**Kick-off: motor-driven four-wheel walker**

Rehabilitation clinics order from us one or two at a time. Their patients can walk but tire on slopes. They need a walker that helps uphill, holds back downhill and supports them when they stop. We expect to build 50 a year. It is a premium product: safety and feel come before cost.

What the clinics need:

- Support 1000 N on the two grips, standing. With only two diagonal wheels carrying that, the frame may twist 1 degree at most.
- Climb a 6 degree ramp continuously with 500 N on the grips. Top speed is 6 km/h.
- Run 8 hours on a charge at 30 W average, from a 25.2 V battery. The clinics' chargers have a 5.5 x 2.1 mm plug.
- Roll through a 700 mm doorway. Be no longer than 850 mm, whichever way the wheels point. Leave 400 mm between the rear wheels for the user to walk in.
- Weigh no more than 17 kg, so that a carer can lift it over a kerb.
- Set the grips anywhere from 820 to 920 mm high, in steps of 30 mm or less, without tools.
- With the power off or the battery flat, roll freely and brake by hand. Parked, hold on the 6 degree ramp with 500 N on the grips, wet or dry.
- Let either hand, or a helper, stop the drive. Notice obstacles ahead and a user who falls behind.
- Work on indoor floors and paved paths, in light rain.
- Carry the clinics' tray, which has two M5 screws 296 mm apart across the width.
- Take up less floor length in storage, by hand, and still stand.

We are a small machining and sheet-metal shop. We have no certified welder, and at this volume we won't pay for moulds or dies.

---

## What the hands and the ramp ask for

- **Leaning:** 500 N a grip. The worst place is the grip bar's rear end, 182 mm behind the upright's axis: 500 x 0.182 = 91 N m.
- **Climbing:** 500 N plus a planned 15 kg is 647 N. On 6 degrees with 2% rolling drag that takes 81 N. With 1000 N on the grips it is 143 N.
- **Two diagonal wheels:** from mid-grip to the castor's contact is 232 mm, so 500 x 0.232 = 116 N m twists one side frame against the other.

## Where the wheels stand

The drive axle lies 349 mm behind the uprights, at the end of a sloping leg. The castors swivel 168 mm ahead, with 50 mm of trail. On the ramp, with the grips at their highest, the hand load shifts by 99 mm (940 x tan 6°). Uphill it then falls 68 mm ahead of the drive axle at worst; downhill, 66 mm behind the castors' contact.

| Choice | Taken | Rejected |
|---|---|---|
| Driven wheels | rear | Front: the castors would sit at the back and swing in to 99 mm from the middle (244 - 50 - 95), where the user walks |
| Drive | direct hub motor | 10:1 gear: pushed by hand at 6 km/h, the motor turns at 1770 rpm and its drag counts tenfold, so it needs a clutch |
| Cross member | closed sheet box, 0.02° of twist | One 25 x 50 x 2 tube: 1.7°. Two: 0.85° at most, but 0.7 kg more, and the electronics still need a box |
| Tubes | aluminium | Steel of the same section: 3.1 kg more, so 18.2 kg |

## A motor that lets go

Each wheel needs 81/2 x 0.09 = 3.6 N m. The motor gives 4 N m rated and 8 peak; 1000 N on the ramp takes 6.4 N m, for a short time only. Without its enable signal, all six transistors of a driver are off and the wheel rolls freely.

The wheel hangs on a fixed 15 mm shaft, its middle 24.5 mm outside the leg. 500 N there gives 12 N m, about 50 MPa where the cable slot and the flat weaken it. Four M5 screws at 3 N m press a bar on the shaft's flat with roughly 12 kN. The flat is 4.5 mm to each side of its middle, so it resists about 54 N m against the motor's 8. Running straight, the more loaded 6002 bearing carries 500 x 14.5/27.5 = 264 N, a tenth of its static rating.

## Side frames without a weld

Milled nodes join sawn tubes, with a tongue inside the rear leg and a socket round the upright. Two hollow 8 mm dowels, 24 mm apart, pin each upright. The 91 N m puts 4.0 kN on the worse one: 126 MPa on each 2 mm tube wall. 500 N on one rear wheel stresses its leg to about 50 MPa at the root.

The front leg bears on the node's roof. A sprung pin, freed by either of two knobs, lets it fold under by 45 degrees.

## Handles that slide and still carry

A 20 x 40 post slides in the upright between an acetal collar and foot. A 5.9 mm pin enters one of seven holes at 25 mm pitch. It slides square to the load, so leaning can't drive it out; 500 N shears it at 18 MPa. The post sees about 52 MPa at its holes. In the handle, the grip bar's 18 mm spigot bends hardest: 500 x 0.135 = 67.5 N m, or 119 MPa.

## A brake rope that ignores the height

A sheathed cable would need a loose loop for 150 mm of travel. Instead an unsheathed rope hangs from the upright's top, runs under a sheave in the post's foot, over one on the lever's puller and under one in the node. What one strand loses as the post rises, another gains. The 5.5 mm lift draws 11 mm of rope. A rocking shoe turns this into about twice the rope's pull at the tyre. A spring in series evens out wear, and a thumb wheel inside the leg sets the 1 mm gap.

## The box as cross member

Shear flow is 116 N m / (2 x 150 x 159 mm²) = 2.4 N/mm. Over 458 mm and five M4 screws, that is about 220 N a screw on average. One open seam would lose this stiffness, so both the floor and the rear-wall seam are screwed.

## Pieces

| Pieces | Material | Process, and what it asks |
|---|---|---|
| Nodes, sockets, axle blocks, heads, levers | 6061-T6 | milled; heads and levers black anodised; cutter radii in pockets |
| Uprights, legs, posts | 6063-T6 tube | sawn, milled; fits allow for the tube's tolerance |
| Hub shells and covers | 6061-T6 | turned, drilled |
| Motor shafts, castor stems | 42CrMo4 | turned, zinc-plated |
| Dowels, pins, spacers | stainless 303 | turned |
| Strips, brake pads | stainless 304 | laser-cut |
| Collars, post feet, shoes, knobs | acetal | milled or turned |
| Base, hood, end plates, battery bridge | 5052-H32 | laser-cut; all but the end plates bent |
| Pads, gaskets | EPDM, foam | laser-cut |

Bought: stators and magnet rings, tyres, wheelchair forks and 190 mm wheels, grips, sheaves, bearings, battery, sensors and switches. None needs a tool of ours.

## Wiring and stopping

Motor leads leave through the hollow shaft to a plug in the axle block, then run up the leg and through a window in the upright. Coiled cords in the posts follow the handles. Each grip ends in a stop button; a third is on the box's rear wall. A lever that is parked, or squeezed past half way, cuts its own side's drive. Three range sensors look ahead and one watches the user.

## Assembly and service

The base gets its end plates, boards and battery first. Each side frame then grows from its node: upright and dowels, rear leg, shoe, axle block, hub, front leg, castor, post and head. The frames are bolted to the box, the switches and the sensor go into its rear wall, and the hood closes last. Its screws are tightened with all four wheels on a flat table, so that no twist is locked in. The sensor leads have loops, so the hood can lie beside the open box.

## Check against the brief

The changes called for below aren't in the model yet: it still has the shorter front legs that fold by 45 degrees.

- **1000 N standing:** not shown yet. The grip bar sees 119 MPa and yields at about 240, but its spigot's sharp shoulder needs a radius and a fatigue sum. With 500 N on one castor, its 12 mm steel stem sees 147 MPa (500 x 0.050 = 25 N m). The 7.8 mm neck at its thread would see 537 alone, so the preload that spares it must be worked out. Then both are to be proof-loaded.
- **Twist:** 0.02° for an ideal closed shell, an estimated 0.1° with its holes and screwed seams; the whole frame is to be tested.
- **Ramp and speed:** speed met, 1060°/s is 6 km/h. The climb isn't shown: 3.6 of 4 N m leaves under a tenth, on an assumed 2% drag. Drag and motor heat must be measured, and a stronger motor taken if they use that up.
- **Holding back downhill:** 55 N takes 2.5 of 4 N m a wheel. With a full battery it isn't shown: at 6 km/h up to 91 W comes back, but the brake resistor takes 39. It needs a larger one, or a lower speed downhill.
- **8 hours:** met by calculation; to be tested. The 3.5 Ah cells hold 353 Wh. As the help fades out at 5% of charge, that gives 353 x 0.95 / 30 = 11.2 h new, and 8.9 h when aged to 80%. 2.5 Ah cells, with 252 Wh, would give just 8.0 h even when new. The price is a longer charge: 14 Ah / 2 A = 7 h instead of 5.
- **Charger plug:** met, a 5.5 x 2.1 mm socket.
- **Doorway:** met when rolling, 605 mm straight ahead and 692 with the castors trailing square to one side, of 700. If both are left pointing outward after a lift, it measures 778 mm until it rolls.
- **Length:** met, 752 of 850 mm with the castors pointing forward.
- **Walking room:** met, 457 mm between the screw heads for the 400 asked.
- **Mass:** 15.1 kg estimated; to be weighed.
- **Grip height:** met, 791 to 941 mm at mid-grip, in 25 mm steps by a thumb latch.
- **Free rolling:** the open phases let the wheels turn; the magnets' drag is to be tested. The rope brakes need no power; how hard they slow a rolling walker is to be tested too.
- **Parking:** missed on a wet ramp, facing downhill. 68 N is needed. At an estimated 185 to 240 N a pad, the pair holds 220 N or more dry and 110 or more wet. With 1 mm of tyre wear not taken up, wet holding may fall to 60 N, which misses. The thumb wheel must be reset in service. Facing downhill with the grips at their highest, the rear tyres may carry only 500 x 66/467 = 71 N of the hand load besides their share of the walker's weight, an estimated 60 N. Holding then takes a friction of 68/131 = 0.52, so on a wet ramp they may slide although the brakes hold. Before release the front legs must grow and set the castors further forward: 90 of the 98 mm left to the length limit would put up to 500 x 156/557 = 140 N of the hand load on the rear tyres. Whether that is enough on a wet ramp is to be tested, as are twist, fold and mass with the longer legs. These must also fold further than 45 degrees, or their castors would stand ahead of the fold's pivot and the walker's weight would swing them open. That takes a new stop, still to be worked out: at 70 degrees the toe that ends the fold would shrink from 5.3 to 2.1 mm at its root. The folded walker must also still stand.
- **Stopping:** buttons met; obstacle and user sensing to be tested.
- **Floors, paths and rain:** to be tested.
- **Tray:** met, two blind M5 threads 296 mm apart.
- **Storage:** barely met; it still stands, but folding saves only about 40 mm.
- **Cost:** not costed.

One more weak spot: at the highest setting, leaning on the grip's end puts about 0.5 kN on each of two nylon screws that guide the post. Nylon creeps under that, and resetting them is no cure: before release a broader pad must take the load.

design.py (build123d, millimetres) builds the pieces and their assembly, and ends with product, the parts list, where each made piece names the folder of its shop programs. Its other words: bodies: what moves as one, the first standing still; joins: how the copies of a body hold; joints: a tree, each at 0 in the pose drawn; stops: copies that meet at the end of a range; loops: pins that close a linkage; couples: gears, screws, belts and cables; followers: pushed along until they touch; rolls: how it runs on the floor; springs: their two ends; cables: drawn only; order: each copy with the way it comes from, and how far; show: about six seconds of the product at work; along: threaded on before the wire is fixed; carries: the load of its use; yearly: how many are made in a year; spec: the ratings, loads, sizes and flows of such a product; drives: what moves each axis; tolerances: datums, sizes and fits that matter, by piece. Part 1 of 4:

FILE: design.py
"""Robotic walker: two side frames with hub drives, castors and braked handles, and a control box between them.

x runs to the user's left, y rearward, z up. Side 1 is the left one, side 2 the right one.
"""

from functools import cache
from math import acos, copysign, cos, degrees, pi, radians, sin, tan
from typing import NamedTuple

from build123d import *


# ---------------------------------------------------------------- frame
SIDE = 244  # from the middle to each side frame
SIDES = (1, -1)
TUBE_W, TUBE_H, TUBE_R = 25, 50, 2
WALL = 2
TUBE_FIT, SOCKET_FIT = 0.4, 0.6  # play of what goes into a tube, and over it; the tubes are cold-drawn, within 0.15 inside and out
TONGUE_R, LEAD_IN = 1.5, 0.5
TONGUE_W, TONGUE_H = TUBE_W - 2 * WALL - TUBE_FIT, TUBE_H - 2 * WALL - TUBE_FIT
BEAM_Z = 272  # axis of the front leg, and origin of the node
NODE_W, NODE_HALF, NODE_TOP, NODE_BOTTOM, NODE_CHAMFER = 30, 28, 56, -27, 0.8
NOSE_Y, NOSE_TOP = -77, 28.5
SOCKET_DEPTH, CAVITY, CAVITY_FLOOR, TAIL_ROOM_Y, CUTTER_R = 35, (19, 40, 6.5), -3, 8, 6.2
FORK_GAP = TUBE_W + SOCKET_FIT  # between the node's cheeks
FRAME_BOLT_Y, FRAME_BOLT_Z = 12, 39
DOWEL_D = 8  # hollow dowels round the frame bolts
LEG_SLOPE, LEG_ROOT_Z = 29, 3
REAR_TONGUE, LEG_SCREW = 55, (22, 9)
UNDER_SCREW_U, CABLE_WAY_V = 42, -5

# ---------------------------------------------------------------- front leg and its lock
FOLD_PIVOT, FOLD_ANGLE, TAIL = (-40, -14), 45, 12  # folded so far, it still stands
TOE, TOE_RELIEF_R, TOE_RELIEF_OFF = 16.5, 3.2, 2.8  # the toe under the tail stops the fold
ROOF_Z = TUBE_H / 2 - 0.4  # a land, milled on the leg to size from its pivot, bears on the node's roof
LOCK_Y, KNOB_D, KNOB_T, KNOB_BOSS = -72, 36, 11, (14, 1.5)
LOCK_TRAVEL, FOLLOWER_D, FOLLOWER_ENDS, FOLLOWER_SEAT, LOCK_SEAT_D = 10, TONGUE_W, (-26, 18), 7, 11.5
PIN_D, PIN_L = 8, NODE_W + 0.4
SWIVEL_Y, SWIVEL_D, SWIVEL_TOP, SWIVEL_BOTTOM, SWIVEL_NECK, SWIVEL_EDGE = -168, 30, 35, -43, 17, 3
SOCKET_SCREW_Y, SOCKET_SCREW_Z = -143, 13.5
FRONT_TONGUE, LOCK_SEAT = 50, 10

# ---------------------------------------------------------------- castor
CASTOR_R, CASTOR_W, CASTOR_RIM, TRAIL, SPOKES = 95, 46, 60, 50, 6
CASTOR_TURN, CASTOR_ROLL = (-30, -59), (25, 8)
CROWN_D, CROWN_TOP, CROWN_SEAM = 44, 222, 208
CASTOR_GAP, AXLE_SEAT, AXLE_HOLE_PITCH, FORK_FLAT, TYRE_RINGS = 54, 32, 25, (34.2, 132), (69.5, 73)
FORK_SCOOP = (25, 23, 14)  # half width, front and corner radius
AXLE_BOSS = (12, CASTOR_W / 2 + 0.1)  # diameter and face
FORK_ROWS = [  # height, front, rear, half width, fullness
    (208, -22.5, 23, 22.5, 2), (194, -22, 35, 26, 2.1), (180, -21, 47, 31, 2.5), (166, -19, 57, 34, 3.1), (152, -8, 64, 35, 3.8), (138, 8, 68, 35, 4.3),
    (124, 18, 71, 35, 4.6), (110, 24, 72, 35, 5), (96, 27, 73, 35, 5), (82, 28, 73, 35, 5), (68, 28, 73, 35, 5), (54, 28, 73, 35, 5)]
SWIVEL_BEARING, WHEEL_BEARING, HUB_BEARING = (12, 17.1, 28, 8), (8, 12.5, 22, 7), (15, 20.4, 32, 9)  # 6001, 608, 6002
SWIVEL_LAND, STEM_JOURNAL, STEM_THREAD, STEM_HEAD, STEM_HEX = 16, 49, 20, 5, 14
WASHER_D, WASHER_T = 26, BEAM_Z + SWIVEL_BOTTOM - CROWN_TOP
STEM_Z = CROWN_TOP - 2 * SWIVEL_BEARING[3] - SWIVEL_LAND

# ---------------------------------------------------------------- rear leg, brake shoe and hub drive
DRIVE_R, DRIVE_W, WHEEL_OUT, TREAD_BLOCKS = 90, 43, 37, 40
AXLE_DROP = 6  # below the leg's axis
AXLE_U = (BEAM_Z + LEG_ROOT_Z - AXLE_DROP * cos(radians(LEG_SLOPE)) - DRIVE_R) / sin(radians(LEG_SLOPE))
BLOCK_HEAD, BLOCK_TONGUE, BLOCK_END, BLOCK_SCREWS, BLOCK_SCREW_V = 25, 45, 5.7, (-36, -60), 14
MOTOR_CABLE_D, MOTOR_PLUG, MOTOR_PLUG_AT, PLUG_BORE = 6, (11.5, 22), 46, 13
CLAMP_T, CLAMP_W, CLAMP_H, CLAMP_PITCH, SHAFT_FLAT = 10, TUBE_W, 38, (12, 26), 6
SHOE_L, SHOE_H, SHOE_W, SHOE_EDGE, PAD_SCREW_X = 38, 25, 48, 0.8, 31
PAD_T, PAD_H, PAD_X, PAD_CHANNEL, PAD_SUNK = 4, 19, (27, 44), 19.3, 2
PAD_GROOVES, PAD_PITCH, PAD_GROOVE_DEPTH = 6, 2.8, 0.8
SHOE_GAP, SHOE_SWING, SHOE_SEAM, SHOE_RELIEF, SHOE_SPRING_AT = 1, 9, 0.5, 5, (38.5, 12, 7)
SHOE_PIVOT, EAR_FRONT, EAR_REACH, EAR_TAPER = (25, 4), -5, 4, 6  # close to the tyre's crown, so that the pad presses with twice the rope's pull
BRACKET_T, BRACKET_SCREW_Y, ARM_L, ARM_H, ARM_SEAT, ARM_ROPE_X, ARM_WAIST = 8, 14, 14, 15, -1, -5, (9, -4.5)
ADJUSTER_D, ADJUSTER_NOSE, ADJUSTER_ROOM, ADJUSTER_WHEEL, ADJUSTER_GIVE, ADJUSTER_WINDOW = 6, 2.5, 27, (18, 7), 3.5, (-19, 45, 19)
E_CLIP, STUD, STUD_IN = (5, 11, 0.7), (3, 20, 10), 11  # DIN 6799; the rope's end: thread, its length, swage
SHOE_U = AXLE_U - DRIVE_R - SHOE_GAP - PAD_T + PAD_SUNK - SHOE_L / 2
BRACKET_X, EAR_X = TUBE_W / 2 + BRACKET_T, SHOE_PIVOT[0] + EAR_REACH
RIM_D, FLANGE_D, RIM_HALF, HUB_HALF = 146, 152, 18, 21
RING_D, RING_Z, RING_SHOULDER, MAGNETS = 132, (-7, 8.5), 126, 30
STATOR_D, STACK_Z, COIL_END, TEETH, STATOR_SEAT, STATOR_Z = 120, (-5, 7), 4, 27, 18, -2
INNER_BEARING_Z, OUTER_BEARING_Z, BOSS_D, SPIGOT_Z, SEAL_Z, SEAL_GROOVE = -19, 8.5, 40, -13.5, -16, (129.7, 2)
COVER_SCREWS, COVER_PCD, HUB_FLOAT = 6, 139, 0.2
SHAFT_END, SHAFT_BORE, SHAFT_SLOT, LEAD_HOLE_Z = -WHEEL_OUT - TUBE_W / 2, 7, (6.5, -23.5), -6  # the slot: its width, and where it begins
HALL_R, HALL_SPAN, HALL_Z, HALL_POST, HALL_SENSOR_R, HALL_LEAD_R = (27, 64.5), 64, -11, (33, 21), 62, 33

# ---------------------------------------------------------------- upright, post and height lock
UPRIGHT_Z, UPRIGHT_TOP = BEAM_Z + NODE_TOP - SOCKET_DEPTH, 602
FRONT_SCREWS_Z, COLLAR_SCREW_Z = (373, 440, 527), 595
REAR_SCREWS_Z, STRIP_T, STRIP_W, GUIDE_Z = (366, 548), 2.5, 20.4, 358
WINDOW_W, WINDOW_Z = 26, (340, 366)
POST_W, POST_H = 20, 40
POST_Z, POST_RANGE, POST_STEP, POST_MITRE, POST_CUT = 500, (-125, 25), 25, 45, 43
POST_OVERRUN = 1.5
POST_TRAVEL, POST_MARK_Z = (POST_RANGE[0] - POST_OVERRUN, POST_RANGE[1] + POST_OVERRUN), 647
FOOT_T, FOOT_SPIGOT, FOOT_EDGE, STOP_SCREW_Z, STOP_HEAD = 10, 18, 0.4, 508, 5.6
FOOT_PLAY, GUIDE_PRESS = (0.1, 0.15), 0.08  # foot and collar are finished to suit the measured tubes and strips, and pressed in and on
GIB_Z, GIB_ROOM, GIB_REAR, GIB_SIDE = 608, 0.3, (8, 16, 5.5), (6, 6, 11)  # two pairs of nylon screws press the post into the collar's corner: thread, length, half pitch
COLLAR_W, COLLAR_Y, COLLAR_Z, COLLAR_EDGE = 31, (-31, 38), (557, 614), 1
LATCH_PIVOT, LATCH_ARM, LATCH_SWING, LATCH_W, LATCH_SPRING_Z, LATCH_SEAT = (29.5, 578), 18, 14, 12, -13, 5.5
LATCH_Z, LATCH_PIN_D, PIN_GUIDE_D, POST_HOLE_D = LATCH_PIVOT[1] + LATCH_ARM, 5.9, 6.1, 6.3  # the post hangs on the pin
SPOOL_D, SPOOL_NECK, SPOOL_FLANGE, LATCH_SHANK = 9, (4, 5), 2, 8  # the pin's rear end is a spool
LATCH_STROKE = round(LATCH_ARM * sin(radians(LATCH_SWING)), 2)
SCOOP_D, SCOOP_DEPTH, SCOOP_Z = 22, 4, 562  # for the thumb, round the flush button

# ---------------------------------------------------------------- handle
HEAD_Z, HEAD_W, HEAD_Y, HEAD_BOSS, HEAD_TOP, HEAD_EDGE = 803, 30, (-32, 26), (47, 97), 141, 3
COVER_T = 3.5
PLUG_SCREWS, LEVER_PIVOT, GRIP_SCREW_Y, TOP_SCREW_Y, GRIP_Z = ((-2, 15), (-13, 48)), (14, 68), 28, 12, 118
GRIP_D, GRIP_L, GRIP_DROOP = 32, 137, 3
BAR_D, BAR_L, BAR_SPIGOT, BAR_SPIGOT_L, SENSOR_FLAT = 22, 135, 18, 43, (9.7, 12, 116)
GRIP_SENSOR, SENSOR_PAD, SENSOR_START = (6, 0.5, 94), (4, 1, 90), 20  # wide, thick, long; the pad stands 0.2 into the grip
BUTTON_THREAD, BUTTON_BEZEL, BUTTON_DEPTH = (16, 1, 10), (20, 4), 26  # the stop button in the bar's end: diameter, pitch, length
LEVER_W, LEVER_RANGE = 12, (-20, 25)
LEVER_OUTSIDE = [(4, 8), (116, -49, 8), (110, -87, 10), (75, -79, 60)]
LEVER_INSIDE = [(21.5, -8.5, 3.5), (109.5, -53, 4), (105, -80, 5), (77, -73.5, 54), (37, -52.5, 4)]
LEVER_FRONT, FINGER_L, FINGER_R = (-57, -14), 27, 3.5
CAM_REST, CAM_LIFT, CAM_HUMP, CAM_PARK = 28, 5.5, (-15, 4.4), 4.1  # the roller's radius; its lift squeezed, on the hump (at that angle) and parked
CAM_PIN_D, CAM_PIN_L, ROLLER_D = 5, 24, 10
MAGNET_AT, LEVER_WEB = (-12, 10), (-22, 3)  # the magnet faces the lever's sensor only when released: squeezing and parking both take it away
PULLER_W, PULLER_D, PULLER_Z, PULLER_BRIDGE, PULLER_TAIL = 19.6, 14, (-31, 33), -24, 10
PLUG_Z, PLUG_BACK, SIGNAL_Y, SIGNAL_D, SIGNAL_GROOVE, CORD_COIL = 5, 4, -7.5, 2.5, 3.2, (10, -12, 565, 773)  # the coil: diameter, y, from, to

# ---------------------------------------------------------------- brake rope
# It hangs from the top of the upright, and runs under a sheave in the post's foot, over one on the puller and under one in the node to the shoe.
# So its length is the same at every height of the handle, and it draws twice the puller's lift
ROPE_D, ROPE_X, BALL_D, ANCHOR = 1.5, 5.3, 4, (-22.3, 585)  # 7 x 19 stainless, 1.2 under its nylon coat
SHEAVE_R, SHEAVE_D, SHEAVE_W, SHEAVE_RIM, SHEAVE_ROOM, SMALL_PIN = 10, 22, 5, 3.4, 5.6, 4
FOOT_SHEAVE, HEAD_SHEAVE, NODE_SHEAVE = (-11.3, 12), (-8, -81), (4, 25.5)  # in the post, from the lever's pivot, in the node

# ---------------------------------------------------------------- box
BOX_X, BOX_Y, BOX_Z = SIDE - NODE_W / 2, 75, (335, 494)
END_T, BASE_T, HOOD_T, BRIDGE_T, FLANGE = 3, 2, 1.5, 1.5, 20
INSIDE_X, FLOOR_Z, BOX_H = BOX_X - END_T, BOX_Z[0] + BASE_T, BOX_Z[1] - BOX_Z[0]
SENSOR_X, SENSOR_D, SENSOR_BARREL, SENSOR_HOLE = (-170, 0, 170), 22, 18, 18.3
TOP_SCREWS_X, ACCESSORY_X = (-210, 0, 210), (-148, 148)
HOOD_SCREWS_Y, HOOD_SCREWS_Z = -64, (8, 74, 140, 150)
HOOD_PLAY, GASKET_T, GASKET_BITE, GASKET_Z = 0.4, 5, 1.4, 138
SEAM_SCREWS_X, SEAM_Y, SEAM_Z = (-210, -105, 0, 105, 210), -64, 149  # they close hood and base into one tube, which takes the twist between the side frames
END_TAB = (44, 35)  # under the end plate: wide and deep
GRILLE_D, GRILLE_X, GRILLE_Z, DRAIN_Y = 3, range(0, 43, 6), range(412, 431, 6), 62  # the buzzer sounds toward the user; the floor drains beneath
BAND_Z, BAND_H, BAND_WALL, BAND_TAB = 463, 20, (5, 7), (7, 23)
BAND_SCREWS_Z, PAD_Z, BOX_PAD_T, BOX_PAD_RIB = (2, -17), (330, 476), 3, 3
RAIL, BACK_SCREWS_Y, BACK_SCREWS_Z = 12, 63, (15, 72, 128)
BOX_FOOT, BOX_FOOT_LEG, FOOT_SCREW_X = (25, *END_TAB), 12, 18
BATTERY, FOAM_T, BRIDGE_FOOT, BRIDGE_LIP, BRIDGE_SCREW = (188, 70, 60), 3, 19, 14, (108, 24)
BRIDGE_X, BRIDGE_Y, BRIDGE_H = BATTERY[0] / 2 + 1, BATTERY[1] / 2 + 1, BATTERY[2] + 2
STANDOFF, BOARD_T = 8, 1.6
MAIN_BOARD, MAIN_HOLES, MAIN_X = (90, 70), (80, 58), 46
DRIVER_BOARD, DRIVER_HOLES, DRIVER_AT = (100, 62), (91, 53), (161, 16)
RESISTOR_AT, RESISTOR_HOLES, RESISTOR_FOOT = (165, 432), ((-19.85, -10.7), (19.85, 10.7)), 2.5  # on the rear wall, far from the battery
CLIP_AT, CLIP = (185, -46), (10, 12, 7)
DRIVER_PLUGS = {"supply": (-44, 13), "control": (-24.5, -26), "phases": (29, 7), "hall": (-44, -10)}
POWER_PLUGS = {"battery": (-39, -6), "charge": (-29, 29), "switch": (-16, 29), "stop": (0, 29), "resistor": (37, -14), "left": (20, -27), "right": (-8, -27), "control": (39, 8)}
CONTROL_PLUGS = {"power": (-39, 4), "left": (39, 0), "right": (-16, 29), "left handle": (28.6, -29), "right handle": (-28.6, -29), "front 1": (-14, -29), "front 2": (0, -29),
                 "front 3": (14, -29), "rear": (10, 29), "lamp": (26, 29)}
PANEL_Z, STOP_X, SWITCH_X, JACK_X, LAMP_X = 452, -150, -95, -60, 75  # on the rear wall

X, Y, Z = Vector(1, 0, 0), Vector(0, 1, 0), Vector(0, 0, 1)
LOW = (Align.CENTER, Align.CENTER, Align.MIN)
HIGH = (Align.CENTER, Align.CENTER, Align.MAX)
PITCH = {3: 0.5, 4: 0.7, 5: 0.8, 6: 1, 8: 1.25, 10: 1.5}


# ================================================================ helpers
class Bore(NamedTuple):
    """A hole that starts at a point and runs along a direction. kind: drill, ream, tap, or flat (flat bottom)."""

    at: tuple
    way: Vector
    d: float
    depth: float
    kind: str = "drill"
    blind: bool = False
    sink: float = 0

    @property
    def core(self):
        """Diameter and depth of the drilled hole."""
        if self.kind == "tap":
            return self.d - PITCH[self.d], self.depth + 3 * PITCH[self.d] * self.blind
        return self.d, self.depth


def on(at, way=Z):
    """The place at a point, with its z along a direction."""
    return Plane(origin=at, z_dir=way).location


def drill(holes):
    """Cuts holes into the part that is being built."""
    for hole in holes:
        d, depth = hole.core
        steps = [(0, -0.01), (hole.d / 2, -0.01), (hole.d / 2, hole.depth)]
        if hole.sink:
            steps[1:2] = [(hole.sink / 2, -0.01), (hole.sink / 2, 0), (hole.d / 2, (hole.sink - hole.d) / 2)]
        if depth > hole.depth:
            steps += [(d / 2, hole.depth), (d / 2, depth)]
        point = 0.3 * d if hole.blind and hole.kind != "flat" else 0
        place = on(hole.at, hole.way)
        revolve(place * half_section([*steps, (0, depth + point)]), Axis(hole.at, hole.way), mode=Mode.SUBTRACT)


def outline(corners, plane=Plane.XY):
    """A sketch through corners (x, y) or (x, y, radius)."""
    with BuildSketch(plane) as sketch:
        with BuildLine():
            Polyline([c[:2] for c in corners], close=True)
        make_face()
        for x, y, r in (c for c in corners if len(c) > 2 and c[2]):
            fillet(sketch.vertices().sort_by_distance((x, y, 0))[0], r)
    return sketch.sketch


def half_section(corners):
    """The section (radius, z) of a turned piece."""
    return outline(corners, Plane.XZ)


def side_view(corners):
    """A sketch (y, z) in the middle plane of a side frame."""
    return outline(corners, Plane.YZ)


def polar(r, angle):
    return r * cos(radians(angle)), r * sin(radians(angle))


def grid(width, depth):
    return [(i * width / 2, j * depth / 2) for i in (-1, 1) for j in (-1, 1)]


def across(y, z, width, d, kind="drill"):
    """A hole right through a piece of that width, along x."""
    return Bore((width / 2, y, z), -X, d, width, kind)


def tube_section(width, height, plane):
    with BuildSketch(plane) as sketch:
        RectangleRounded(width, height, TUBE_R)
        Rectangle(width - 2 * WALL, height - 2 * WALL, mode=Mode.SUBTRACT)
    return sketch.sketch


def tube_socket(plane, fit=SOCKET_FIT):  # a milled pocket for the upright; its corners are relieved for the cutter
    with BuildSketch(plane) as sketch:
        RectangleRounded(TUBE_W + fit, TUBE_H + fit, 4.1)
        with GridLocations(TUBE_W - 6.6, TUBE_H - 6.6, 2, 2):
            Circle(4.1)
    return sketch.sketch


def tongue(profile):
    """A solid along y, with its long corners rounded to clear those of a tube's bore."""
    with BuildPart() as part:
        with BuildSketch(Plane.XZ):
            RectangleRounded(TONGUE_W, TONGUE_H, TONGUE_R)
        extrude(amount=100, both=True)
        add(profile, mode=Mode.INTERSECT)
    return part.part


def sleeve(outside, inside, length):
    with BuildPart() as part:
        Cylinder(outside / 2, length, align=LOW)
        Hole(inside / 2)
    return part.part


def turned(corners):
    with BuildPart() as part:
        revolve(half_section(corners), Axis.Z)
    return part.part


def angle_section(corner, legs, t):
    """A bent corner of sheet, inside radius t: its outer corner point and the lengths of its two legs, with their signs."""
    (x, y), (a, b) = corner, legs
    i, j = copysign(t, a), copysign(t, b)
    return [(x, y, 2 * t), (x + a, y), (x + a, y + j), (x + i, y + j, t), (x + i, y + b), (x, y + b)]


# ================================================================ side frame
LEG = Pos(0, NODE_HALF, LEG_ROOT_Z) * Rot(-LEG_SLOPE, 0, 0)  # the rear leg in the node: y along the leg, z square to it
LEG_WAY, LEG_UP = Vector(0, *polar(1, -LEG_SLOPE)), Vector(0, *polar(1, 90 - LEG_SLOPE))
MITRE = tan(radians(LEG_SLOPE))
LEDGE_Y = FOLD_PIVOT[0] + TAIL + 0.5  # the folded leg's toe lies flat under this ledge
LEDGE_Z = FOLD_PIVOT[1] + (TAIL - (TAIL + 0.5) * cos(radians(FOLD_ANGLE))) / sin(radians(FOLD_ANGLE))


def leg_point(u, v, x=0):
    return tuple((LEG * Pos(x, u, v)).position)


NODE_HOLES = [across(*FOLD_PIVOT, NODE_W, PIN_D, "ream"), across(*leg_point(*LEG_SCREW)[1:], TONGUE_W, 5, "tap"),
              *[across(i * FRAME_BOLT_Y, FRAME_BOLT_Z, NODE_W, DOWEL_D, "ream") for i in SIDES]]
NODE_CABLE_HOLES = [Bore(leg_point(REAR_TONGUE, CABLE_WAY_V), -LEG_WAY, 14, REAR_TONGUE + 17, blind=True),
                    Bore(leg_point(UNDER_SCREW_U, -TONGUE_H / 2), LEG_UP, 5, 14, "tap")]


def node_outline():
    return side_view([(NOSE_Y, NODE_BOTTOM, 10), (NOSE_Y, NOSE_TOP), (-NODE_HALF, NOSE_TOP, CUTTER_R), (-NODE_HALF, NODE_TOP), (NODE_HALF, NODE_TOP), (NODE_HALF, NODE_BOTTOM)])


def make_node():
    with BuildPart() as part:
        extrude(node_outline(), NODE_W / 2, both=True)
        chamfer(part.edges().group_by(Axis.X)[0] + part.edges().group_by(Axis.X)[-1], NODE_CHAMFER)
        half = TONGUE_H / 2
        corners = [leg_point(u, v)[1:] for u, v in ((-half * MITRE, half), (REAR_TONGUE, half), (REAR_TONGUE, -half), (half * MITRE, -half))]
        extrude(side_view([corners[0], (*corners[1], 2), (*corners[2], 2), corners[3]]), TONGUE_W / 2, both=True)
        with BuildSketch(Plane.YZ):
            for (y, z), way in ((corners[0], 1), (corners[3], -1)):  # reliefs let the tube's end seat
                with Locations((y + 3.1, z + 5 * way)):
                    SlotCenterToCenter(10, 6.2, rotation=90)
            with Locations((LOCK_Y - 5, 0)):  # notch for the lock pin
                SlotCenterToCenter(10, PIN_D + 0.1)
        extrude(amount=NODE_W, both=True, mode=Mode.SUBTRACT)
        extrude(tube_socket(Plane.XY.offset(NODE_TOP)), -SOCKET_DEPTH, mode=Mode.SUBTRACT)
        chamfer(part.faces().sort_by(Axis.Z)[-1].inner_wires()[0].edges(), LEAD_IN)
        with BuildSketch(Plane.XY.offset(CAVITY_FLOOR)):  # cable room
            RectangleRounded(*CAVITY)
        extrude(amount=NODE_TOP, mode=Mode.SUBTRACT)
        gap, roof = FORK_GAP / 2, ROOF_Z  # the front leg lies between two cheeks, under a roof
        for back, top in ((LEDGE_Y, roof), (TAIL_ROOM_Y, LEDGE_Z)):
            extrude(outline([(-gap, -100), (gap, -100), (gap, back, CUTTER_R), (-gap, back, CUTTER_R)], Plane.XY.offset(top)), 80, dir=-Z, mode=Mode.SUBTRACT)
        extrude(outline([(-gap, -60), (gap, -60), (gap, roof, CUTTER_R), (-gap, roof, CUTTER_R)], Plane.XZ.offset(-LEDGE_Y)), 80, dir=-Y, mode=Mode.SUBTRACT)
        drill(NODE_HOLES + NODE_CABLE_HOLES)
    return part.part


UPRIGHT_HOLES = [*[Bore((0, -TUBE_H / 2, z - UPRIGHT_Z), Y, 3.4, WALL) for z in (*FRONT_SCREWS_Z, COLLAR_SCREW_Z)],
                 *[Bore((0, TUBE_H / 2, z - UPRIGHT_Z), -Y, 3.4, WALL) for z in REAR_SCREWS_Z],
                 Bore((0, TUBE_H / 2, STOP_SCREW_Z - UPRIGHT_Z), -Y, 7, WALL),  # way in for the stop screw
                 Bore((0, TUBE_H / 2, LATCH_Z - UPRIGHT_Z), -Y, PIN_GUIDE_D, WALL, "ream"),  # guides the latch pin
                 Bore((ROPE_X, -TUBE_H / 2, ANCHOR[1] - UPRIGHT_Z), Y, BALL_D + 0.5, WALL),  # room for the rope's ball, under the collar
                 across(NODE_SHEAVE[0], BEAM_Z + NODE_SHEAVE[1] - UPRIGHT_Z, TUBE_W, SMALL_PIN - 0.02, "ream"),
                 *[across(i * FRAME_BOLT_Y, BEAM_Z + FRAME_BOLT_Z - UPRIGHT_Z, TUBE_W, DOWEL_D, "ream") for i in SIDES]]


def make_upright(side):
    with BuildPart() as part:
        extrude(tube_section(TUBE_W, TUBE_H, Plane.XY), UPRIGHT_TOP - UPRIGHT_Z)
        with BuildSketch(Plane.YZ):  # cable window toward the box
            with Locations((0, sum(WINDOW_Z) / 2 - UPRIGHT_Z)):
                RectangleRounded(WINDOW_W, WINDOW_Z[1] - WINDOW_Z[0], 6)
        extrude(amount=-side * TUBE_W, mode=Mode.SUBTRACT)
        drill(UPRIGHT_HOLES)
    return part.part


def make_upright_left():
    return make_upright(SIDES[0])


def make_upright_right():
    return make_upright(SIDES[1])


FRAME_DOWEL = [(2.65, 0), (DOWEL_D / 2 + 0.015, 0), (DOWEL_D / 2 + 0.015, NODE_W - 0.6), (DOWEL_D / 2 - 0.3, NODE_W), (2.65, NODE_W)]


def make_frame_dowel():  # pressed through node and upright, which are reamed in line; it carries the handle's moment and the bolt's preload
    return turned(FRAME_DOWEL)


STOP_SLOT = [STOP_SCREW_Z + end - UPRIGHT_Z for end in POST_TRAVEL]
STRIP_TOP = UPRIGHT_TOP - 0.5
GUIDE_HOLES = [Bore((0, z - GUIDE_Z, STRIP_T), -Z, 3, STRIP_T, "tap") for z in (*FRONT_SCREWS_Z, COLLAR_SCREW_Z)]
STOP_HOLES = [*[Bore((0, z - UPRIGHT_Z, STRIP_T), -Z, 3, STRIP_T, "tap") for z in REAR_SCREWS_Z], Bore((0, LATCH_Z - UPRIGHT_Z, STRIP_T), -Z, PIN_GUIDE_D, STRIP_T, "ream")]


def strip_blank(bottom):
    length = STRIP_TOP - bottom
    return outline([(-STRIP_W / 2, 0, 2), (STRIP_W / 2, 0, 2), (STRIP_W / 2, length, 2), (-STRIP_W / 2, length, 2)])


def guide_strip_flat():
    edge, eye = ROPE_X - SHEAVE_RIM / 2 - 0.6, ANCHOR[1] - GUIDE_Z
    with BuildSketch() as sketch:
        add(strip_blank(GUIDE_Z))
        add(outline([(edge, 0), (STRIP_W, 0), (STRIP_W, eye - 12), (edge, eye - 12, 1)]), mode=Mode.SUBTRACT)  # way for the rope and the foot's sheave
        with Locations((ROPE_X, eye)):  # keyhole for the rope's ball
            Circle(BALL_D / 2 + 0.1, mode=Mode.SUBTRACT)
            Rectangle(ROPE_D + 0.5, 20, align=(Align.CENTER, Align.MAX), mode=Mode.SUBTRACT)
    return sketch.sketch


def stop_strip_flat():
    with BuildSketch() as sketch:
        add(strip_blank(UPRIGHT_Z))
        with Locations((0, sum(STOP_SLOT) / 2)):
            RectangleRounded(STOP_HEAD + 1.4, STOP_SLOT[1] - STOP_SLOT[0] + STOP_HEAD, 2, mode=Mode.SUBTRACT)
    return sketch.sketch


def plate(flat, thickness, holes=()):
    with BuildPart() as part:
        extrude(flat, thickness, dir=Z)
        drill(holes)
    return part.part


def make_guide_strip():
    return plate(guide_strip_flat(), STRIP_T, GUIDE_HOLES)


def make_stop_strip():  # stands on the node and carries the latch pin, whose hole is reamed in line with the upright's
    return plate(stop_strip_flat(), STRIP_T, STOP_HOLES)


# ================================================================ front leg
FRONT_END = SWIVEL_Y + SWIVEL_NECK
TOE_ROOT = Vector(FOLD_PIVOT) + (Vector(LEDGE_Y, LEDGE_Z) - Vector(FOLD_PIVOT)).rotate(Axis.Z, -FOLD_ANGLE)
FRONT_LEG_HOLES = [across(*FOLD_PIVOT, TUBE_W, PIN_D, "ream"), *[across(SOCKET_SCREW_Y, i * SOCKET_SCREW_Z, TUBE_W, 4.3) for i in SIDES]]


def make_front_leg():
    tail, toe = FOLD_PIVOT[0] + TAIL, FOLD_PIVOT[0] + TOE
    beyond = TOE_ROOT + Vector(polar(TOE, -FOLD_ANGLE))
    with BuildPart() as part:
        extrude(tube_section(TUBE_W, TUBE_H, Plane.XZ.offset(-toe)), toe - FRONT_END)
        with BuildSketch(Plane.YZ):
            Polygon(TOE_ROOT, beyond, (beyond.X, TUBE_H), (tail, TUBE_H), align=None)  # the tail is cut back above the toe
            with Locations(TOE_ROOT + Vector(polar(TOE_RELIEF_OFF, (90 - FOLD_ANGLE) / 2))):  # a relief clears the ledge's edge
                Circle(TOE_RELIEF_R)
            with Locations((LOCK_Y - LOCK_TRAVEL / 2, 0)):  # the lock pin slides here
                SlotCenterToCenter(LOCK_TRAVEL, PIN_D + 0.1)
            with Locations((tail, TUBE_H / 2)):  # the corner clears the node's roof
                RegularPolygon(TAIL + 1, 4)
            with Locations((NOSE_Y - 1, ROOF_Z)):
                Rectangle(tail - NOSE_Y + 1, WALL, align=(Align.MIN, Align.MIN))
        extrude(amount=TUBE_W, both=True, mode=Mode.SUBTRACT)
        drill(FRONT_LEG_HOLES)
    return part.part


SOCKET_HOLES = [Bore((0, 0, SWIVEL_BOTTOM), Z, 10, 34, "tap", True), Bore((0, 0, SWIVEL_BOTTOM), Z, 12, 12, "flat", True, 13),
                Bore((0, SWIVEL_NECK + FRONT_TONGUE, 0), -Y, LOCK_SEAT_D, LOCK_SEAT, "flat", True),
                *[across(SOCKET_SCREW_Y - SWIVEL_Y, i * SOCKET_SCREW_Z, TONGUE_W, 4, "tap") for i in SIDES]]


def make_castor_socket():
    with BuildPart() as part:
        with Locations((0, 0, SWIVEL_BOTTOM)):
            Cylinder(SWIVEL_D / 2, SWIVEL_TOP - SWIVEL_BOTTOM, align=LOW)
        fillet(part.edges().sort_by(Axis.Z)[-1], SWIVEL_EDGE)
        with BuildSketch(Plane.XY) as neck:
            Circle(SWIVEL_D / 2)
            Rectangle(TUBE_W, SWIVEL_NECK, align=(Align.CENTER, Align.MIN))
            fillet([v for v in neck.vertices() if 0 < v.Y < SWIVEL_NECK - 1], 8.2)
        extrude(amount=TUBE_H / 2, both=True)
        end, half = SWIVEL_NECK + FRONT_TONGUE, TONGUE_W / 2
        add(tongue(extrude(outline([(-half, SWIVEL_NECK), (half, SWIVEL_NECK), (half, end, 2), (-half, end, 2)]), TUBE_H, both=True, mode=Mode.PRIVATE)))
        drill(SOCKET_HOLES)
    return part.part


CROSS_PIN = [(2.5, 0), (3.5, 0), (PIN_D / 2 - 0.02, 0.5), (PIN_D / 2 - 0.02, PIN_L - 0.5), (3.5, PIN_L), (2.5, PIN_L)]  # tapped M5 right through
LOCK_KNOB = [(2.65, 0), (KNOB_BOSS[0] / 2, 0), (KNOB_BOSS[0] / 2, KNOB_BOSS[1]), (KNOB_D / 2, KNOB_BOSS[1], 2), (KNOB_D / 2, KNOB_T, 2.5), (6, KNOB_T), (6, KNOB_T - 2),
             (2.65, KNOB_T - 2)]
LOCK_FOLLOWER = [(0, FOLLOWER_ENDS[0]), (FOLLOWER_D / 2 - LEAD_IN, FOLLOWER_ENDS[0]), (FOLLOWER_D / 2, FOLLOWER_ENDS[0] + LEAD_IN), (FOLLOWER_D / 2, FOLLOWER_ENDS[1] - LEAD_IN),
                 (FOLLOWER_D / 2 - LEAD_IN, FOLLOWER_ENDS[1]), (LOCK_SEAT_D / 2, FOLLOWER_ENDS[1]), (LOCK_SEAT_D / 2, FOLLOWER_SEAT), (0, FOLLOWER_SEAT)]
FOLLOWER_HOLES = [across(0, 0, FOLLOWER_D, PIN_D, "ream")]


def make_cross_pin():
    return turned(CROSS_PIN)


def make_lock_knob():
    return turned(LOCK_KNOB)


def make_lock_follower():  # slides between the leg's walls, and keeps the pin square when one knob is pulled
    with BuildPart() as part:
        revolve(half_section(LOCK_FOLLOWER), Axis.Z)
        drill(FOLLOWER_HOLES)
    return part.part


class Coil(NamedTuple):
    wire: float
    outer: float
    coils: int
    free: float
    fitted: float


SPRINGS = {
    "Lock spring": Coil(1, 11, 10, 44, LOCK_Y - FOLLOWER_SEAT - (FRONT_END + FRONT_TONGUE - LOCK_SEAT)),
    "Shoe spring": Coil(1, 6, 10, 25, SHOE_SPRING_AT[0] - BRACKET_X),  # lifts the pad, and keeps 13 N in the rope
    "Brake spring": Coil(1.8, 10, 9, 33.5, ADJUSTER_ROOM),  # in series with the rope; it gives from 120 N on, so that wear changes the parking force little
    "Latch spring": Coil(0.6, 5, 7, 13, LATCH_PIVOT[0] + LATCH_SEAT - TUBE_H / 2)}


def make_spring(name):
    coil = SPRINGS[name]
    return sleeve(coil.outer, coil.outer - 2 * coil.wire, coil.fitted)


# ================================================================ castor
def fork_section(z, front, rear, half, fullness):
    turns = [k * pi / 14 for k in range(28)]
    bulge = lambda v: copysign(abs(round(v, 9)) ** (2 / fullness), v)
    points = [Vector(half * bulge(sin(t)), (front + rear) / 2 + (rear - front) / 2 * bulge(cos(t)), z) for t in turns]
    return Face(Wire(Edge.make_spline(points, periodic=True, parameters=list(range(29)))))


def make_castor_fork():
    bore, _, outside, width = SWIVEL_BEARING
    with BuildPart() as part:
        loft([fork_section(*row) for row in FORK_ROWS])
        with BuildSketch(Plane.YZ):  # round ends of the legs
            with Locations((TRAIL, 78)):
                Rectangle(80, 40, align=(Align.CENTER, Align.MAX))
                Circle(22.7, mode=Mode.SUBTRACT)
        extrude(amount=50, both=True, mode=Mode.SUBTRACT)
        room = [(-CASTOR_GAP / 2, 0), (CASTOR_GAP / 2, 0), (CASTOR_GAP / 2, CASTOR_R + 5, 22), (-CASTOR_GAP / 2, CASTOR_R + 5, 22)]
        revolve(Pos(0, TRAIL, CASTOR_R) * outline(room), Axis((0, TRAIL, CASTOR_R), X), mode=Mode.SUBTRACT)
        with BuildSketch():  # the scoop behind the crown leaves a ridge along each leg
            with Locations((0, FORK_SCOOP[1])):
                RectangleRounded(2 * FORK_SCOOP[0], 2 * TRAIL, FORK_SCOOP[2], align=(Align.CENTER, Align.MIN))
        extrude(amount=CROWN_TOP, mode=Mode.SUBTRACT)
        with Locations([(i * (FORK_FLAT[0] + 2), TRAIL, FORK_FLAT[1]) for i in SIDES]):  # flats round the axle holes
            Box(4, 100, 100, align=HIGH, mode=Mode.SUBTRACT)
        with Locations([on((i * AXLE_BOSS[1], TRAIL, CASTOR_R), X * i) for i in SIDES]):  # bosses bear on the inner rings
            Cylinder(AXLE_BOSS[0] / 2, 5, align=LOW)
        revolve(half_section([(0, CROWN_SEAM - 1), (CROWN_D / 2 - 1, CROWN_SEAM - 1), (CROWN_D / 2 - 1, CROWN_SEAM + 1), (CROWN_D / 2, CROWN_SEAM + 1),
                              (CROWN_D / 2, CROWN_TOP, 5), (0, CROWN_TOP)]), Axis.Z)
        drill([Bore((0, 0, CROWN_TOP), -Z, outside - 0.05, width, "flat"), Bore((0, 0, CROWN_TOP), -Z, outside - 4, CROWN_TOP - STEM_Z, "flat"),
               Bore((0, 0, STEM_Z + width), -Z, outside - 0.05, width, "flat"), Bore((0, 0, STEM_Z), -Z, outside + 0.4, 42, "flat"), across(TRAIL, CASTOR_R, 80, 8.1),
               *[across(TRAIL, CASTOR_R + i * AXLE_HOLE_PITCH, 80, 6.5) for i in SIDES],
               *[Bore((i * AXLE_SEAT, TRAIL, CASTOR_R), X * i, 19, 6, "flat") for i in SIDES]])
    return part.part


def make_castor_wheel():
    _, _, outside, width = WHEEL_BEARING
    half = CASTOR_W / 2
    with BuildPart() as part:
        revolve(half_section([(CASTOR_RIM, -19), (CASTOR_RIM, 19), (CASTOR_RIM - 3, 19), (CASTOR_RIM - 6, 12, 3), (CASTOR_RIM - 11, 8, 3),
                              (CASTOR_RIM - 11, -8, 3), (CASTOR_RIM - 6, -12, 3), (CASTOR_RIM - 3, -19)]), Axis.Z)
        Cylinder(16, CASTOR_W)
        spoke = [Plane.YZ.offset(r) * Face(Wire(Edge.make_ellipse(wide, deep))) for r, wide, deep in ((12, 9, 14), (CASTOR_RIM - 8, 6, 7))]
        for k in range(SPOKES):
            loft([Rot(0, 0, 360 * k / SPOKES) * face for face in spoke])
        Hole(outside / 2 - 2)
        drill([Bore((0, 0, i * half), Z * -i, outside - 0.05, width, "flat") for i in SIDES])
    return part.part


def make_castor_tyre():
    half = CASTOR_W / 2
    with BuildPart() as part:
        with BuildSketch(Plane.XZ):
            add(outline([(CASTOR_RIM, -19), (CASTOR_RIM + 4, -19), (CASTOR_RIM + 7, -half, 5), (CASTOR_R, -half, 21), (CASTOR_R, half, 21),
                         (CASTOR_RIM + 7, half, 5), (CASTOR_RIM + 4, 19), (CASTOR_RIM, 19)]))
            for z, depth in ((2.5, 1.5), (7.5, 2.2), (12.5, 4.2)):  # ribs
                with Locations((CASTOR_R, z), (CASTOR_R, -z)):
                    Rectangle(2 * depth, 1.2, mode=Mode.SUBTRACT)
            with Locations([(r, i * (half - 0.2)) for r in TYRE_RINGS for i in SIDES]):  # rings on the side walls
                Circle(0.7)
        revolve(axis=Axis.Z)
    return part.part


STEM = [(0, -STEM_HEAD), (8.25, -STEM_HEAD), (8.25, 0), (6, 0), (6, STEM_JOURNAL - 0.5), (5.5, STEM_JOURNAL), (3.9, STEM_JOURNAL), (3.9, STEM_JOURNAL + 3),
        (5, STEM_JOURNAL + 3), (5, STEM_JOURNAL + STEM_THREAD - 1), (4, STEM_JOURNAL + STEM_THREAD), (0, STEM_JOURNAL + STEM_THREAD)]  # M10 at its end
SWIVEL_WASHER = [(6.1, 0), (8.25, 0), (8.25, 0.7), (WASHER_D / 2, 0.7), (WASHER_D / 2, WASHER_T), (6.1, WASHER_T)]
SPACERS = {"Swivel spacer": (16, 12.2, SWIVEL_LAND), "Wheel spacer": (12, 8.2, CASTOR_W - 2 * WHEEL_BEARING[3]),
           "Sheave spacer": (8, SMALL_PIN + 0.2, (TONGUE_W - SHEAVE_W) / 2), "Cam roller": (ROLLER_D, CAM_PIN_D + 0.1, LEVER_W)}


def make_castor_stem():  # goes in with thread lock
    with BuildPart() as part:
        revolve(half_section(STEM), Axis.Z)
        with BuildSketch():
            Circle(12)
            RegularPolygon(STEM_HEX / 2, 6, major_radius=False, mode=Mode.SUBTRACT)
        extrude(amount=-STEM_HEAD, mode=Mode.SUBTRACT)
    return part.part


def make_swivel_washer():
    return turned(SWIVEL_WASHER)


def make_spacer(name):
    return sleeve(*SPACERS[name])


# ================================================================ rear leg and brake shoe
LEG_END = AXLE_U - BLOCK_HEAD
REAR_LEG_HOLES = [across(*LEG_SCREW, TUBE_W, 5.3), Bore((0, UNDER_SCREW_U, -TUBE_H / 2), Z, 5.3, WALL),
                  *[across(AXLE_U + u, BLOCK_SCREW_V, TUBE_W, 5.3) for u in BLOCK_SCREWS],
                  *[across(SHOE_U + i * BRACKET_SCREW_Y, 0, TUBE_W, 4.3) for i in SIDES]]
ARM_SLOT = (ARM_L + 5, ARM_H + 0.3, 1.6)


def make_rear_leg(side):
    front, rear, high = ADJUSTER_WINDOW
    with BuildPart() as part:
        extrude(tube_section(TUBE_W, TUBE_H, Plane.XZ.offset(-LEG_END)), LEG_END + TUBE_H)
        split(bisect_by=Plane(origin=(0, 0, 0), z_dir=(0, *polar(1, LEG_SLOPE))))
        with BuildSketch(Plane.YZ):  # outboard, for the shoe's arm
            with Locations((SHOE_U, 0)):
                RectangleRounded(ARM_SLOT[0], high, 3.2)
        extrude(amount=side * TUBE_W, mode=Mode.SUBTRACT)
        with BuildSketch(Plane.YZ):  # inboard, for the thumb that sets the brake
            with Locations((SHOE_U + (front + rear) / 2, 0)):
                RectangleRounded(rear - front, high, 5)
        extrude(amount=-side * TUBE_W, mode=Mode.SUBTRACT)
        drill(REAR_LEG_HOLES)
    return part.part


def make_rear_leg_left():
    return make_rear_leg(SIDES[0])


def make_rear_leg_right():
    return make_rear_leg(SIDES[1])


BLOCK_BACK = -BLOCK_HEAD - BLOCK_TONGUE
BLOCK_CABLE_DROP = 8
BLOCK_CABLE_WAY = Vector(0, -BLOCK_BACK, BLOCK_CABLE_DROP).normalized()
BLOCK_HOLES = [*[across(u, AXLE_DROP + BLOCK_SCREW_V, TONGUE_W, 5, "tap") for u in BLOCK_SCREWS],
               *[Bore((x, BLOCK_END, z), -Y, 5, 13, "tap", True) for x, z in grid(*CLAMP_PITCH)],
               Bore(tuple(Vector(0, BLOCK_BACK, -BLOCK_CABLE_DROP) - BLOCK_CABLE_WAY), BLOCK_CABLE_WAY, PLUG_BORE, -BLOCK_BACK)]  # the motor's plug lies in it


def make_axle_block():  # origin on the axle
    with BuildPart() as part:
        top, bottom = AXLE_DROP + TUBE_H / 2, AXLE_DROP - TUBE_H / 2
        extrude(side_view([(-BLOCK_HEAD, bottom), (BLOCK_END, bottom), (BLOCK_END, CLAMP_H / 2), (-BLOCK_HEAD + 4, top), (-BLOCK_HEAD, top)]), TUBE_W / 2, both=True)
        half = TONGUE_H / 2
        profile = side_view([(-BLOCK_HEAD, -half), (-BLOCK_HEAD, half), (BLOCK_BACK, half, 2), (BLOCK_BACK, -half, 2)])
        add(Pos(0, 0, AXLE_DROP) * tongue(extrude(profile, TUBE_W, both=True, mode=Mode.PRIVATE)))
        with BuildSketch(Plane.YZ):  # open seat for the motor shaft
            with Locations((10, 0)):
                SlotCenterToCenter(20, HUB_BEARING[0] + 0.04)
        extrude(amount=TUBE_W, both=True, mode=Mode.SUBTRACT)
        drill(BLOCK_HOLES)
    return part.part


CLAMP_HOLES = [Bore((x, y, CLAMP_T), -Z, 5.5, CLAMP_T) for x, y in grid(*CLAMP_PITCH)]


def make_axle_clamp():  # bears on the shaft's flat, and takes the motor's torque; its screws get 3 N m
    with BuildPart() as part:
        Box(CLAMP_W, CLAMP_H, CLAMP_T, align=LOW)
        drill(CLAMP_HOLES)
    return part.part


BRACKET_HOLES = [*[Bore((BRACKET_X, i * BRACKET_SCREW_Y, 0), -X, 4, BRACKET_T, "tap") for i in SIDES],
                 Bore((*SHOE_PIVOT, SHOE_H / 2), -Z, SMALL_PIN - 0.02, SHOE_H, "ream")]
SPRING_WAY = Bore((EAR_X, *SHOE_SPRING_AT[1:]), -X, SPRINGS["Shoe spring"].outer + 2, EAR_X - BRACKET_X, "flat", True)


def make_shoe_bracket():  # the shoe's root, screwed to the leg from within; two ears carry the pivot
    half, tip = SHOE_L / 2, SHOE_PIVOT[1] + 2
    with BuildPart() as part:
        extrude(outline([(TUBE_W / 2, -half), (BRACKET_X, -half), (BRACKET_X, EAR_FRONT), (EAR_X, EAR_FRONT, 3), (EAR_X, tip, 4), (EAR_X - EAR_TAPER, half),
                         (TUBE_W / 2, half)]), SHOE_H / 2, both=True)
        with Locations((BRACKET_X, 0, 0)):
            Box(SHOE_W, 2 * SHOE_L, ARM_SLOT[1], align=(Align.MIN, Align.CENTER, Align.CENTER), mode=Mode.SUBTRACT)
        with BuildSketch(Plane.YZ):
            RectangleRounded(*ARM_SLOT)
        extrude(amount=BRACKET_X, mode=Mode.SUBTRACT)
        drill([*BRACKET_HOLES, SPRING_WAY])
    return part.part


SHOE_HOLES = [Bore((PAD_SCREW_X, -SHOE_L / 2, 0), Y, 4.3, SHOE_L), Bore((PAD_SCREW_X, -SHOE_L / 2, 0), Y, 9, 5, "flat", True),
              Bore((ARM_ROPE_X, -ARM_L / 2, 0), Y, ADJUSTER_D + 0.8, ARM_SEAT + ARM_L / 2), Bore((*SHOE_PIVOT, ARM_H / 2), -Z, SMALL_PIN + 0.1, ARM_H, "ream"),
              Bore((BRACKET_X, *SHOE_SPRING_AT[1:]), X, SPRINGS["Shoe spring"].outer + 0.5, SPRINGS["Shoe spring"].fitted, "flat", True)]


def shoe_outline():
    """Its full height, which stands clear of the bracket's ears."""
    root, tip, half, ear, front = BRACKET_X + SHOE_SEAM, TUBE_W / 2 + SHOE_W, SHOE_L / 2, EAR_X + SHOE_SEAM, EAR_FRONT - 1.5
    return outline([(root, -half), (tip, -half, 1.5), (tip, half - SHOE_RELIEF, 1.5), (PAD_X[1], half), (ear, half), (ear, front, 3.2), (root, front)])

def make_brake_shoe():  # a rocker: the rope draws its arm forward, and its pad swings back onto the tyre
    half, end, step, root, back = ARM_L / 2, -TONGUE_W / 2, ARM_ROPE_X + 9, BRACKET_X + SHOE_SEAM, SHOE_L / 2
    with BuildPart() as part:
        extrude(shoe_outline(), SHOE_H / 2, both=True)
        chamfer(part.edges().group_by(Axis.Z)[0] + part.edges().group_by(Axis.Z)[-1], SHOE_EDGE)
        with BuildSketch():  # tongue between the ears, and arm into the leg
            add(outline([(end, -half, 1), (0, -half), (*ARM_WAIST, 8), (root, ARM_WAIST[1], 1.6), (root, -back), (PAD_X[1], -back), (PAD_X[1], back), (PAD_X[0], back),
                         (root + 1, half, 1.6), (step, half, 2), (step, ARM_SEAT, 3.2), (end, ARM_SEAT)]))
        extrude(amount=ARM_H / 2, both=True)
        with Locations((0, back, 0)):  # the pad lies in a channel
            Box(2 * SHOE_W, PAD_SUNK, PAD_CHANNEL, align=(Align.MIN, Align.MAX, Align.CENTER), mode=Mode.SUBTRACT)
        drill(SHOE_HOLES)
    return part.part


PAD_HOLES = [Bore((0, 0, PAD_T), -Z, 4, PAD_T, "tap")]
PAD_ROWS = [(k - (PAD_GROOVES - 1) / 2) * PAD_PITCH for k in range(PAD_GROOVES)]


def brake_pad_flat():
    with BuildSketch() as sketch:
        with Locations((sum(PAD_X) / 2 - PAD_SCREW_X, 0)):
            RectangleRounded(PAD_X[1] - PAD_X[0], PAD_H, 2)
    return sketch.sketch


def make_brake_pad():  # serrated across the tread, so that it bites a wet tyre
    with BuildPart() as part:
        extrude(brake_pad_flat(), PAD_T, dir=Z)
        drill(PAD_HOLES)
        with BuildSketch(Plane.YZ):
            with Locations([(y, PAD_T) for y in PAD_ROWS]):
                RegularPolygon(PAD_GROOVE_DEPTH, 4)
        extrude(amount=PAD_X[1], both=True, mode=Mode.SUBTRACT)
    return part.part


ADJUSTER_NECK = ADJUSTER_NOSE + ARM_L / 2 + ARM_SEAT + ADJUSTER_ROOM
ADJUSTER_L, CLIP_GROOVE = ADJUSTER_NECK + ADJUSTER_WHEEL[1], (ADJUSTER_NOSE - E_CLIP[2], ADJUSTER_NOSE + 0.05)
ADJUSTER = [(0, 0), (ADJUSTER_D / 2 - 0.3, 0), (ADJUSTER_D / 2, 0.3), (ADJUSTER_D / 2, ADJUSTER_NECK), (ADJUSTER_WHEEL[0] / 2 - 1, ADJUSTER_NECK),
            (ADJUSTER_WHEEL[0] / 2, ADJUSTER_NECK + 1), (ADJUSTER_WHEEL[0] / 2, ADJUSTER_L - 1), (ADJUSTER_WHEEL[0] / 2 - 1, ADJUSTER_L), (0, ADJUSTER_L)]
ADJUSTER_THREAD = Bore((0, 0, 0), Z, STUD[0], STUD_IN + 5, "tap", True)


def make_brake_adjuster():  # a knurled sleeve nut on the rope's end; it carries the brake spring, whose pressure keeps it set
    with BuildPart() as part:
        revolve(half_section(ADJUSTER), Axis.Z)
        with BuildSketch(Plane.XY.offset(CLIP_GROOVE[0])):
            Circle(ADJUSTER_D)
            Circle(E_CLIP[0] / 2, mode=Mode.SUBTRACT)
        extrude(amount=CLIP_GROOVE[1] - CLIP_GROOVE[0], mode=Mode.SUBTRACT)
        drill([ADJUSTER_THREAD])
    return part.part


# ================================================================ hub drive: z along the axle, outward
BEARING_FLOOR, SEAT_R = OUTER_BEARING_Z + HUB_BEARING[3], HUB_BEARING[2] / 2 - 0.01  # N7 seats, as the outer rings turn
SHELL_OUTSIDE = [(0, HUB_HALF + 0.5), (25, HUB_HALF + 0.5), (25.5, HUB_HALF), (62, HUB_HALF), (62.7, HUB_HALF - 0.7), (FLANGE_D / 2 - 0.5, HUB_HALF - 0.7),
                 (FLANGE_D / 2, HUB_HALF - 1.2), (FLANGE_D / 2, RIM_HALF), (RIM_D / 2, RIM_HALF), (RIM_D / 2, 1 - RIM_HALF), (RIM_D / 2 - 1, -RIM_HALF)]
SHELL_INSIDE = [(RING_D / 2 + 0.8, -RIM_HALF), (RING_D / 2 + 0.02, 1.5 - RIM_HALF), (RING_D / 2 + 0.02, RING_Z[1]), (SEAT_R + 0.5, OUTER_BEARING_Z),
                (SEAT_R, OUTER_BEARING_Z + 0.5), (SEAT_R, BEARING_FLOOR), (13, BEARING_FLOOR), (13, BEARING_FLOOR + 0.7), (0, BEARING_FLOOR + 0.7)]
COVER_SPOTS = [polar(COVER_PCD / 2, 360 * k / COVER_SCREWS) for k in range(COVER_SCREWS)]
SHELL_HOLES = [Bore((x, y, -RIM_HALF), Z, 3, 9, "tap", True) for x, y in COVER_SPOTS]
COVER_HOLES = [Bore((x, y, -HUB_HALF), Z, 3.4, HUB_HALF - RIM_HALF, sink=6.8) for x, y in COVER_SPOTS]
COVER_HOLES += [Bore((0, i * COVER_PCD / 2, -HUB_HALF), Z, 3, HUB_HALF - RIM_HALF, "tap") for i in SIDES]  # to jack the cover off
BOSS_TOP = INNER_BEARING_Z + HUB_BEARING[3]
COVER_OUTSIDE = [(FLANGE_D / 2 - 0.5, -HUB_HALF), (FLANGE_D / 2, 0.5 - HUB_HALF), (FLANGE_D / 2, -RIM_HALF), (RING_D / 2 - 0.01, -RIM_HALF),
                 (RING_D / 2 - 0.01, SPIGOT_Z - 0.5), (RING_D / 2 - 0.5, SPIGOT_Z), (BOSS_D / 2, SPIGOT_Z), (BOSS_D / 2, BOSS_TOP)]
COVER_INSIDE = [(SEAT_R + 0.5, BOSS_TOP), (SEAT_R, BOSS_TOP - 0.5), (SEAT_R, INNER_BEARING_Z), (12.5, INNER_BEARING_Z), (12.5, -HUB_HALF)]
SHELL_RECESS, COVER_RECESS = (RING_SHOULDER, RIM_HALF - 0.5), (RING_D - 8, -RIM_HALF)  # diameter and floor


def make_hub_shell():
    with BuildPart() as part:
        revolve(half_section(SHELL_OUTSIDE + SHELL_INSIDE), Axis.Z)
        with BuildSketch(Plane.XY.offset(RING_Z[1])):  # room for the coil ends
            Circle(SHELL_RECESS[0] / 2)
            Circle(BOSS_D / 2, mode=Mode.SUBTRACT)
        extrude(amount=SHELL_RECESS[1] - RING_Z[1], mode=Mode.SUBTRACT)
        drill(SHELL_HOLES)
    return part.part


def make_hub_cover():
    with BuildPart() as part:
        revolve(half_section(COVER_OUTSIDE + COVER_INSIDE), Axis.Z)
        with BuildSketch(Plane.XY.offset(SEAL_Z)):  # O-ring groove
            Circle(RING_D / 2 + 1)
            Circle(SEAL_GROOVE[0] / 2, mode=Mode.SUBTRACT)
        extrude(amount=SEAL_GROOVE[1] / 2, both=True, mode=Mode.SUBTRACT)
        with BuildSketch(Plane.XY.offset(SPIGOT_Z)):
            Circle(COVER_RECESS[0] / 2)
            Circle(BOSS_D / 2, mode=Mode.SUBTRACT)
        extrude(amount=COVER_RECESS[1] - SPIGOT_Z, mode=Mode.SUBTRACT)
        drill(COVER_HOLES)
    return part.part


def make_drive_tyre():
    half = DRIVE_W / 2
    with BuildPart() as part:
        with BuildSketch(Plane.XZ):
            add(outline([(RIM_D / 2, -RIM_HALF), (FLANGE_D / 2 + 0.2, -RIM_HALF), (FLANGE_D / 2 + 0.2, -half), (DRIVE_R - 1.5, -half, 7), (DRIVE_R, -7), (DRIVE_R, 7),
                         (DRIVE_R - 1.5, half, 7), (FLANGE_D / 2 + 0.2, half), (FLANGE_D / 2 + 0.2, RIM_HALF), (RIM_D / 2, RIM_HALF)]))
            with Locations((DRIVE_R, 7), (DRIVE_R, -7)):
                Rectangle(3, 1.2, mode=Mode.SUBTRACT)
        revolve(axis=Axis.Z)
        groove = half_section([(DRIVE_R - 8, -half - 1), (DRIVE_R + 1, -half - 1), (DRIVE_R + 1, half + 1), (DRIVE_R - 8, half + 1), (DRIVE_R - 2, half - 7), (DRIVE_R - 2, 7 - half)])
        cutter = extrude(groove, 0.8, both=True, mode=Mode.PRIVATE)
        with PolarLocations(0, TREAD_BLOCKS):
            add(cutter, mode=Mode.SUBTRACT)
        shoulders = cutter - Box(4 * DRIVE_R, 4, DRIVE_W - 18, mode=Mode.PRIVATE)
        with PolarLocations(0, TREAD_BLOCKS, 180 / TREAD_BLOCKS):  # short grooves in the shoulders, between the long ones
            add(shoulders.solids(), mode=Mode.SUBTRACT)
    return part.part


JOURNAL = HUB_BEARING[0] / 2 - 0.01  # g6: the standing inner rings slide on, after the outer rings are pressed into shell and cover
SHAFT_SHOULDER = OUTER_BEARING_Z - HUB_FLOAT
SHAFT_TIP = SHAFT_SHOULDER + HUB_BEARING[3]
SHAFT = [(0, SHAFT_END), (JOURNAL - 0.5, SHAFT_END), (JOURNAL, SHAFT_END + 0.5), (JOURNAL, BOSS_TOP), (10, BOSS_TOP), (10, STATOR_Z), (STATOR_SEAT / 2 - 0.02, STATOR_Z),
         (STATOR_SEAT / 2 - 0.02, SHAFT_SHOULDER), (JOURNAL, SHAFT_SHOULDER), (JOURNAL, SHAFT_TIP - 0.5), (JOURNAL - 0.5, SHAFT_TIP), (0, SHAFT_TIP)]
SHAFT_HOLES = [Bore((0, 0, SHAFT_END), Z, SHAFT_BORE, LEAD_HOLE_Z + 3 - SHAFT_END, blind=True), Bore((-10, 0, LEAD_HOLE_Z), X, 6.8, 9.5, blind=True, sink=7.7)]
STATOR_FLAT = STATOR_SEAT / 2 - 1
SHAFT_FLATS = (SHAFT_FLAT, SHAFT_END, SHAFT_END + TUBE_W + 0.1), (STATOR_FLAT - 0.02, STATOR_Z, SHAFT_SHOULDER)  # height, from, to


def make_motor_shaft():  # a press holds it by its long end on the shell's axis while the stator enters the magnets
    with BuildPart() as part:
        revolve(half_section(SHAFT), Axis.Z)
        for flat, z0, z1 in SHAFT_FLATS:
            with Locations((flat, 0, z0)):
                Box(5, 20, z1 - z0, align=(Align.MIN, Align.CENTER, Align.MIN), mode=Mode.SUBTRACT)
        with BuildSketch(Plane.YZ):  # open to the end: the cover slides on over plug and straight cable, which then folds through here into the leg
            with Locations((0, SHAFT_END)):
                SlotOverall(2 * (SHAFT_SLOT[1] - SHAFT_END), SHAFT_SLOT[0], rotation=90)
        extrude(amount=-JOURNAL - 1, mode=Mode.SUBTRACT)
        drill(SHAFT_HOLES)
    return part.part


HALL_SPOTS = [polar(HALL_POST[0], 180 + i * HALL_POST[1]) for i in SIDES]
TOOTH_W, YOKE_R = 6, (38, 43)
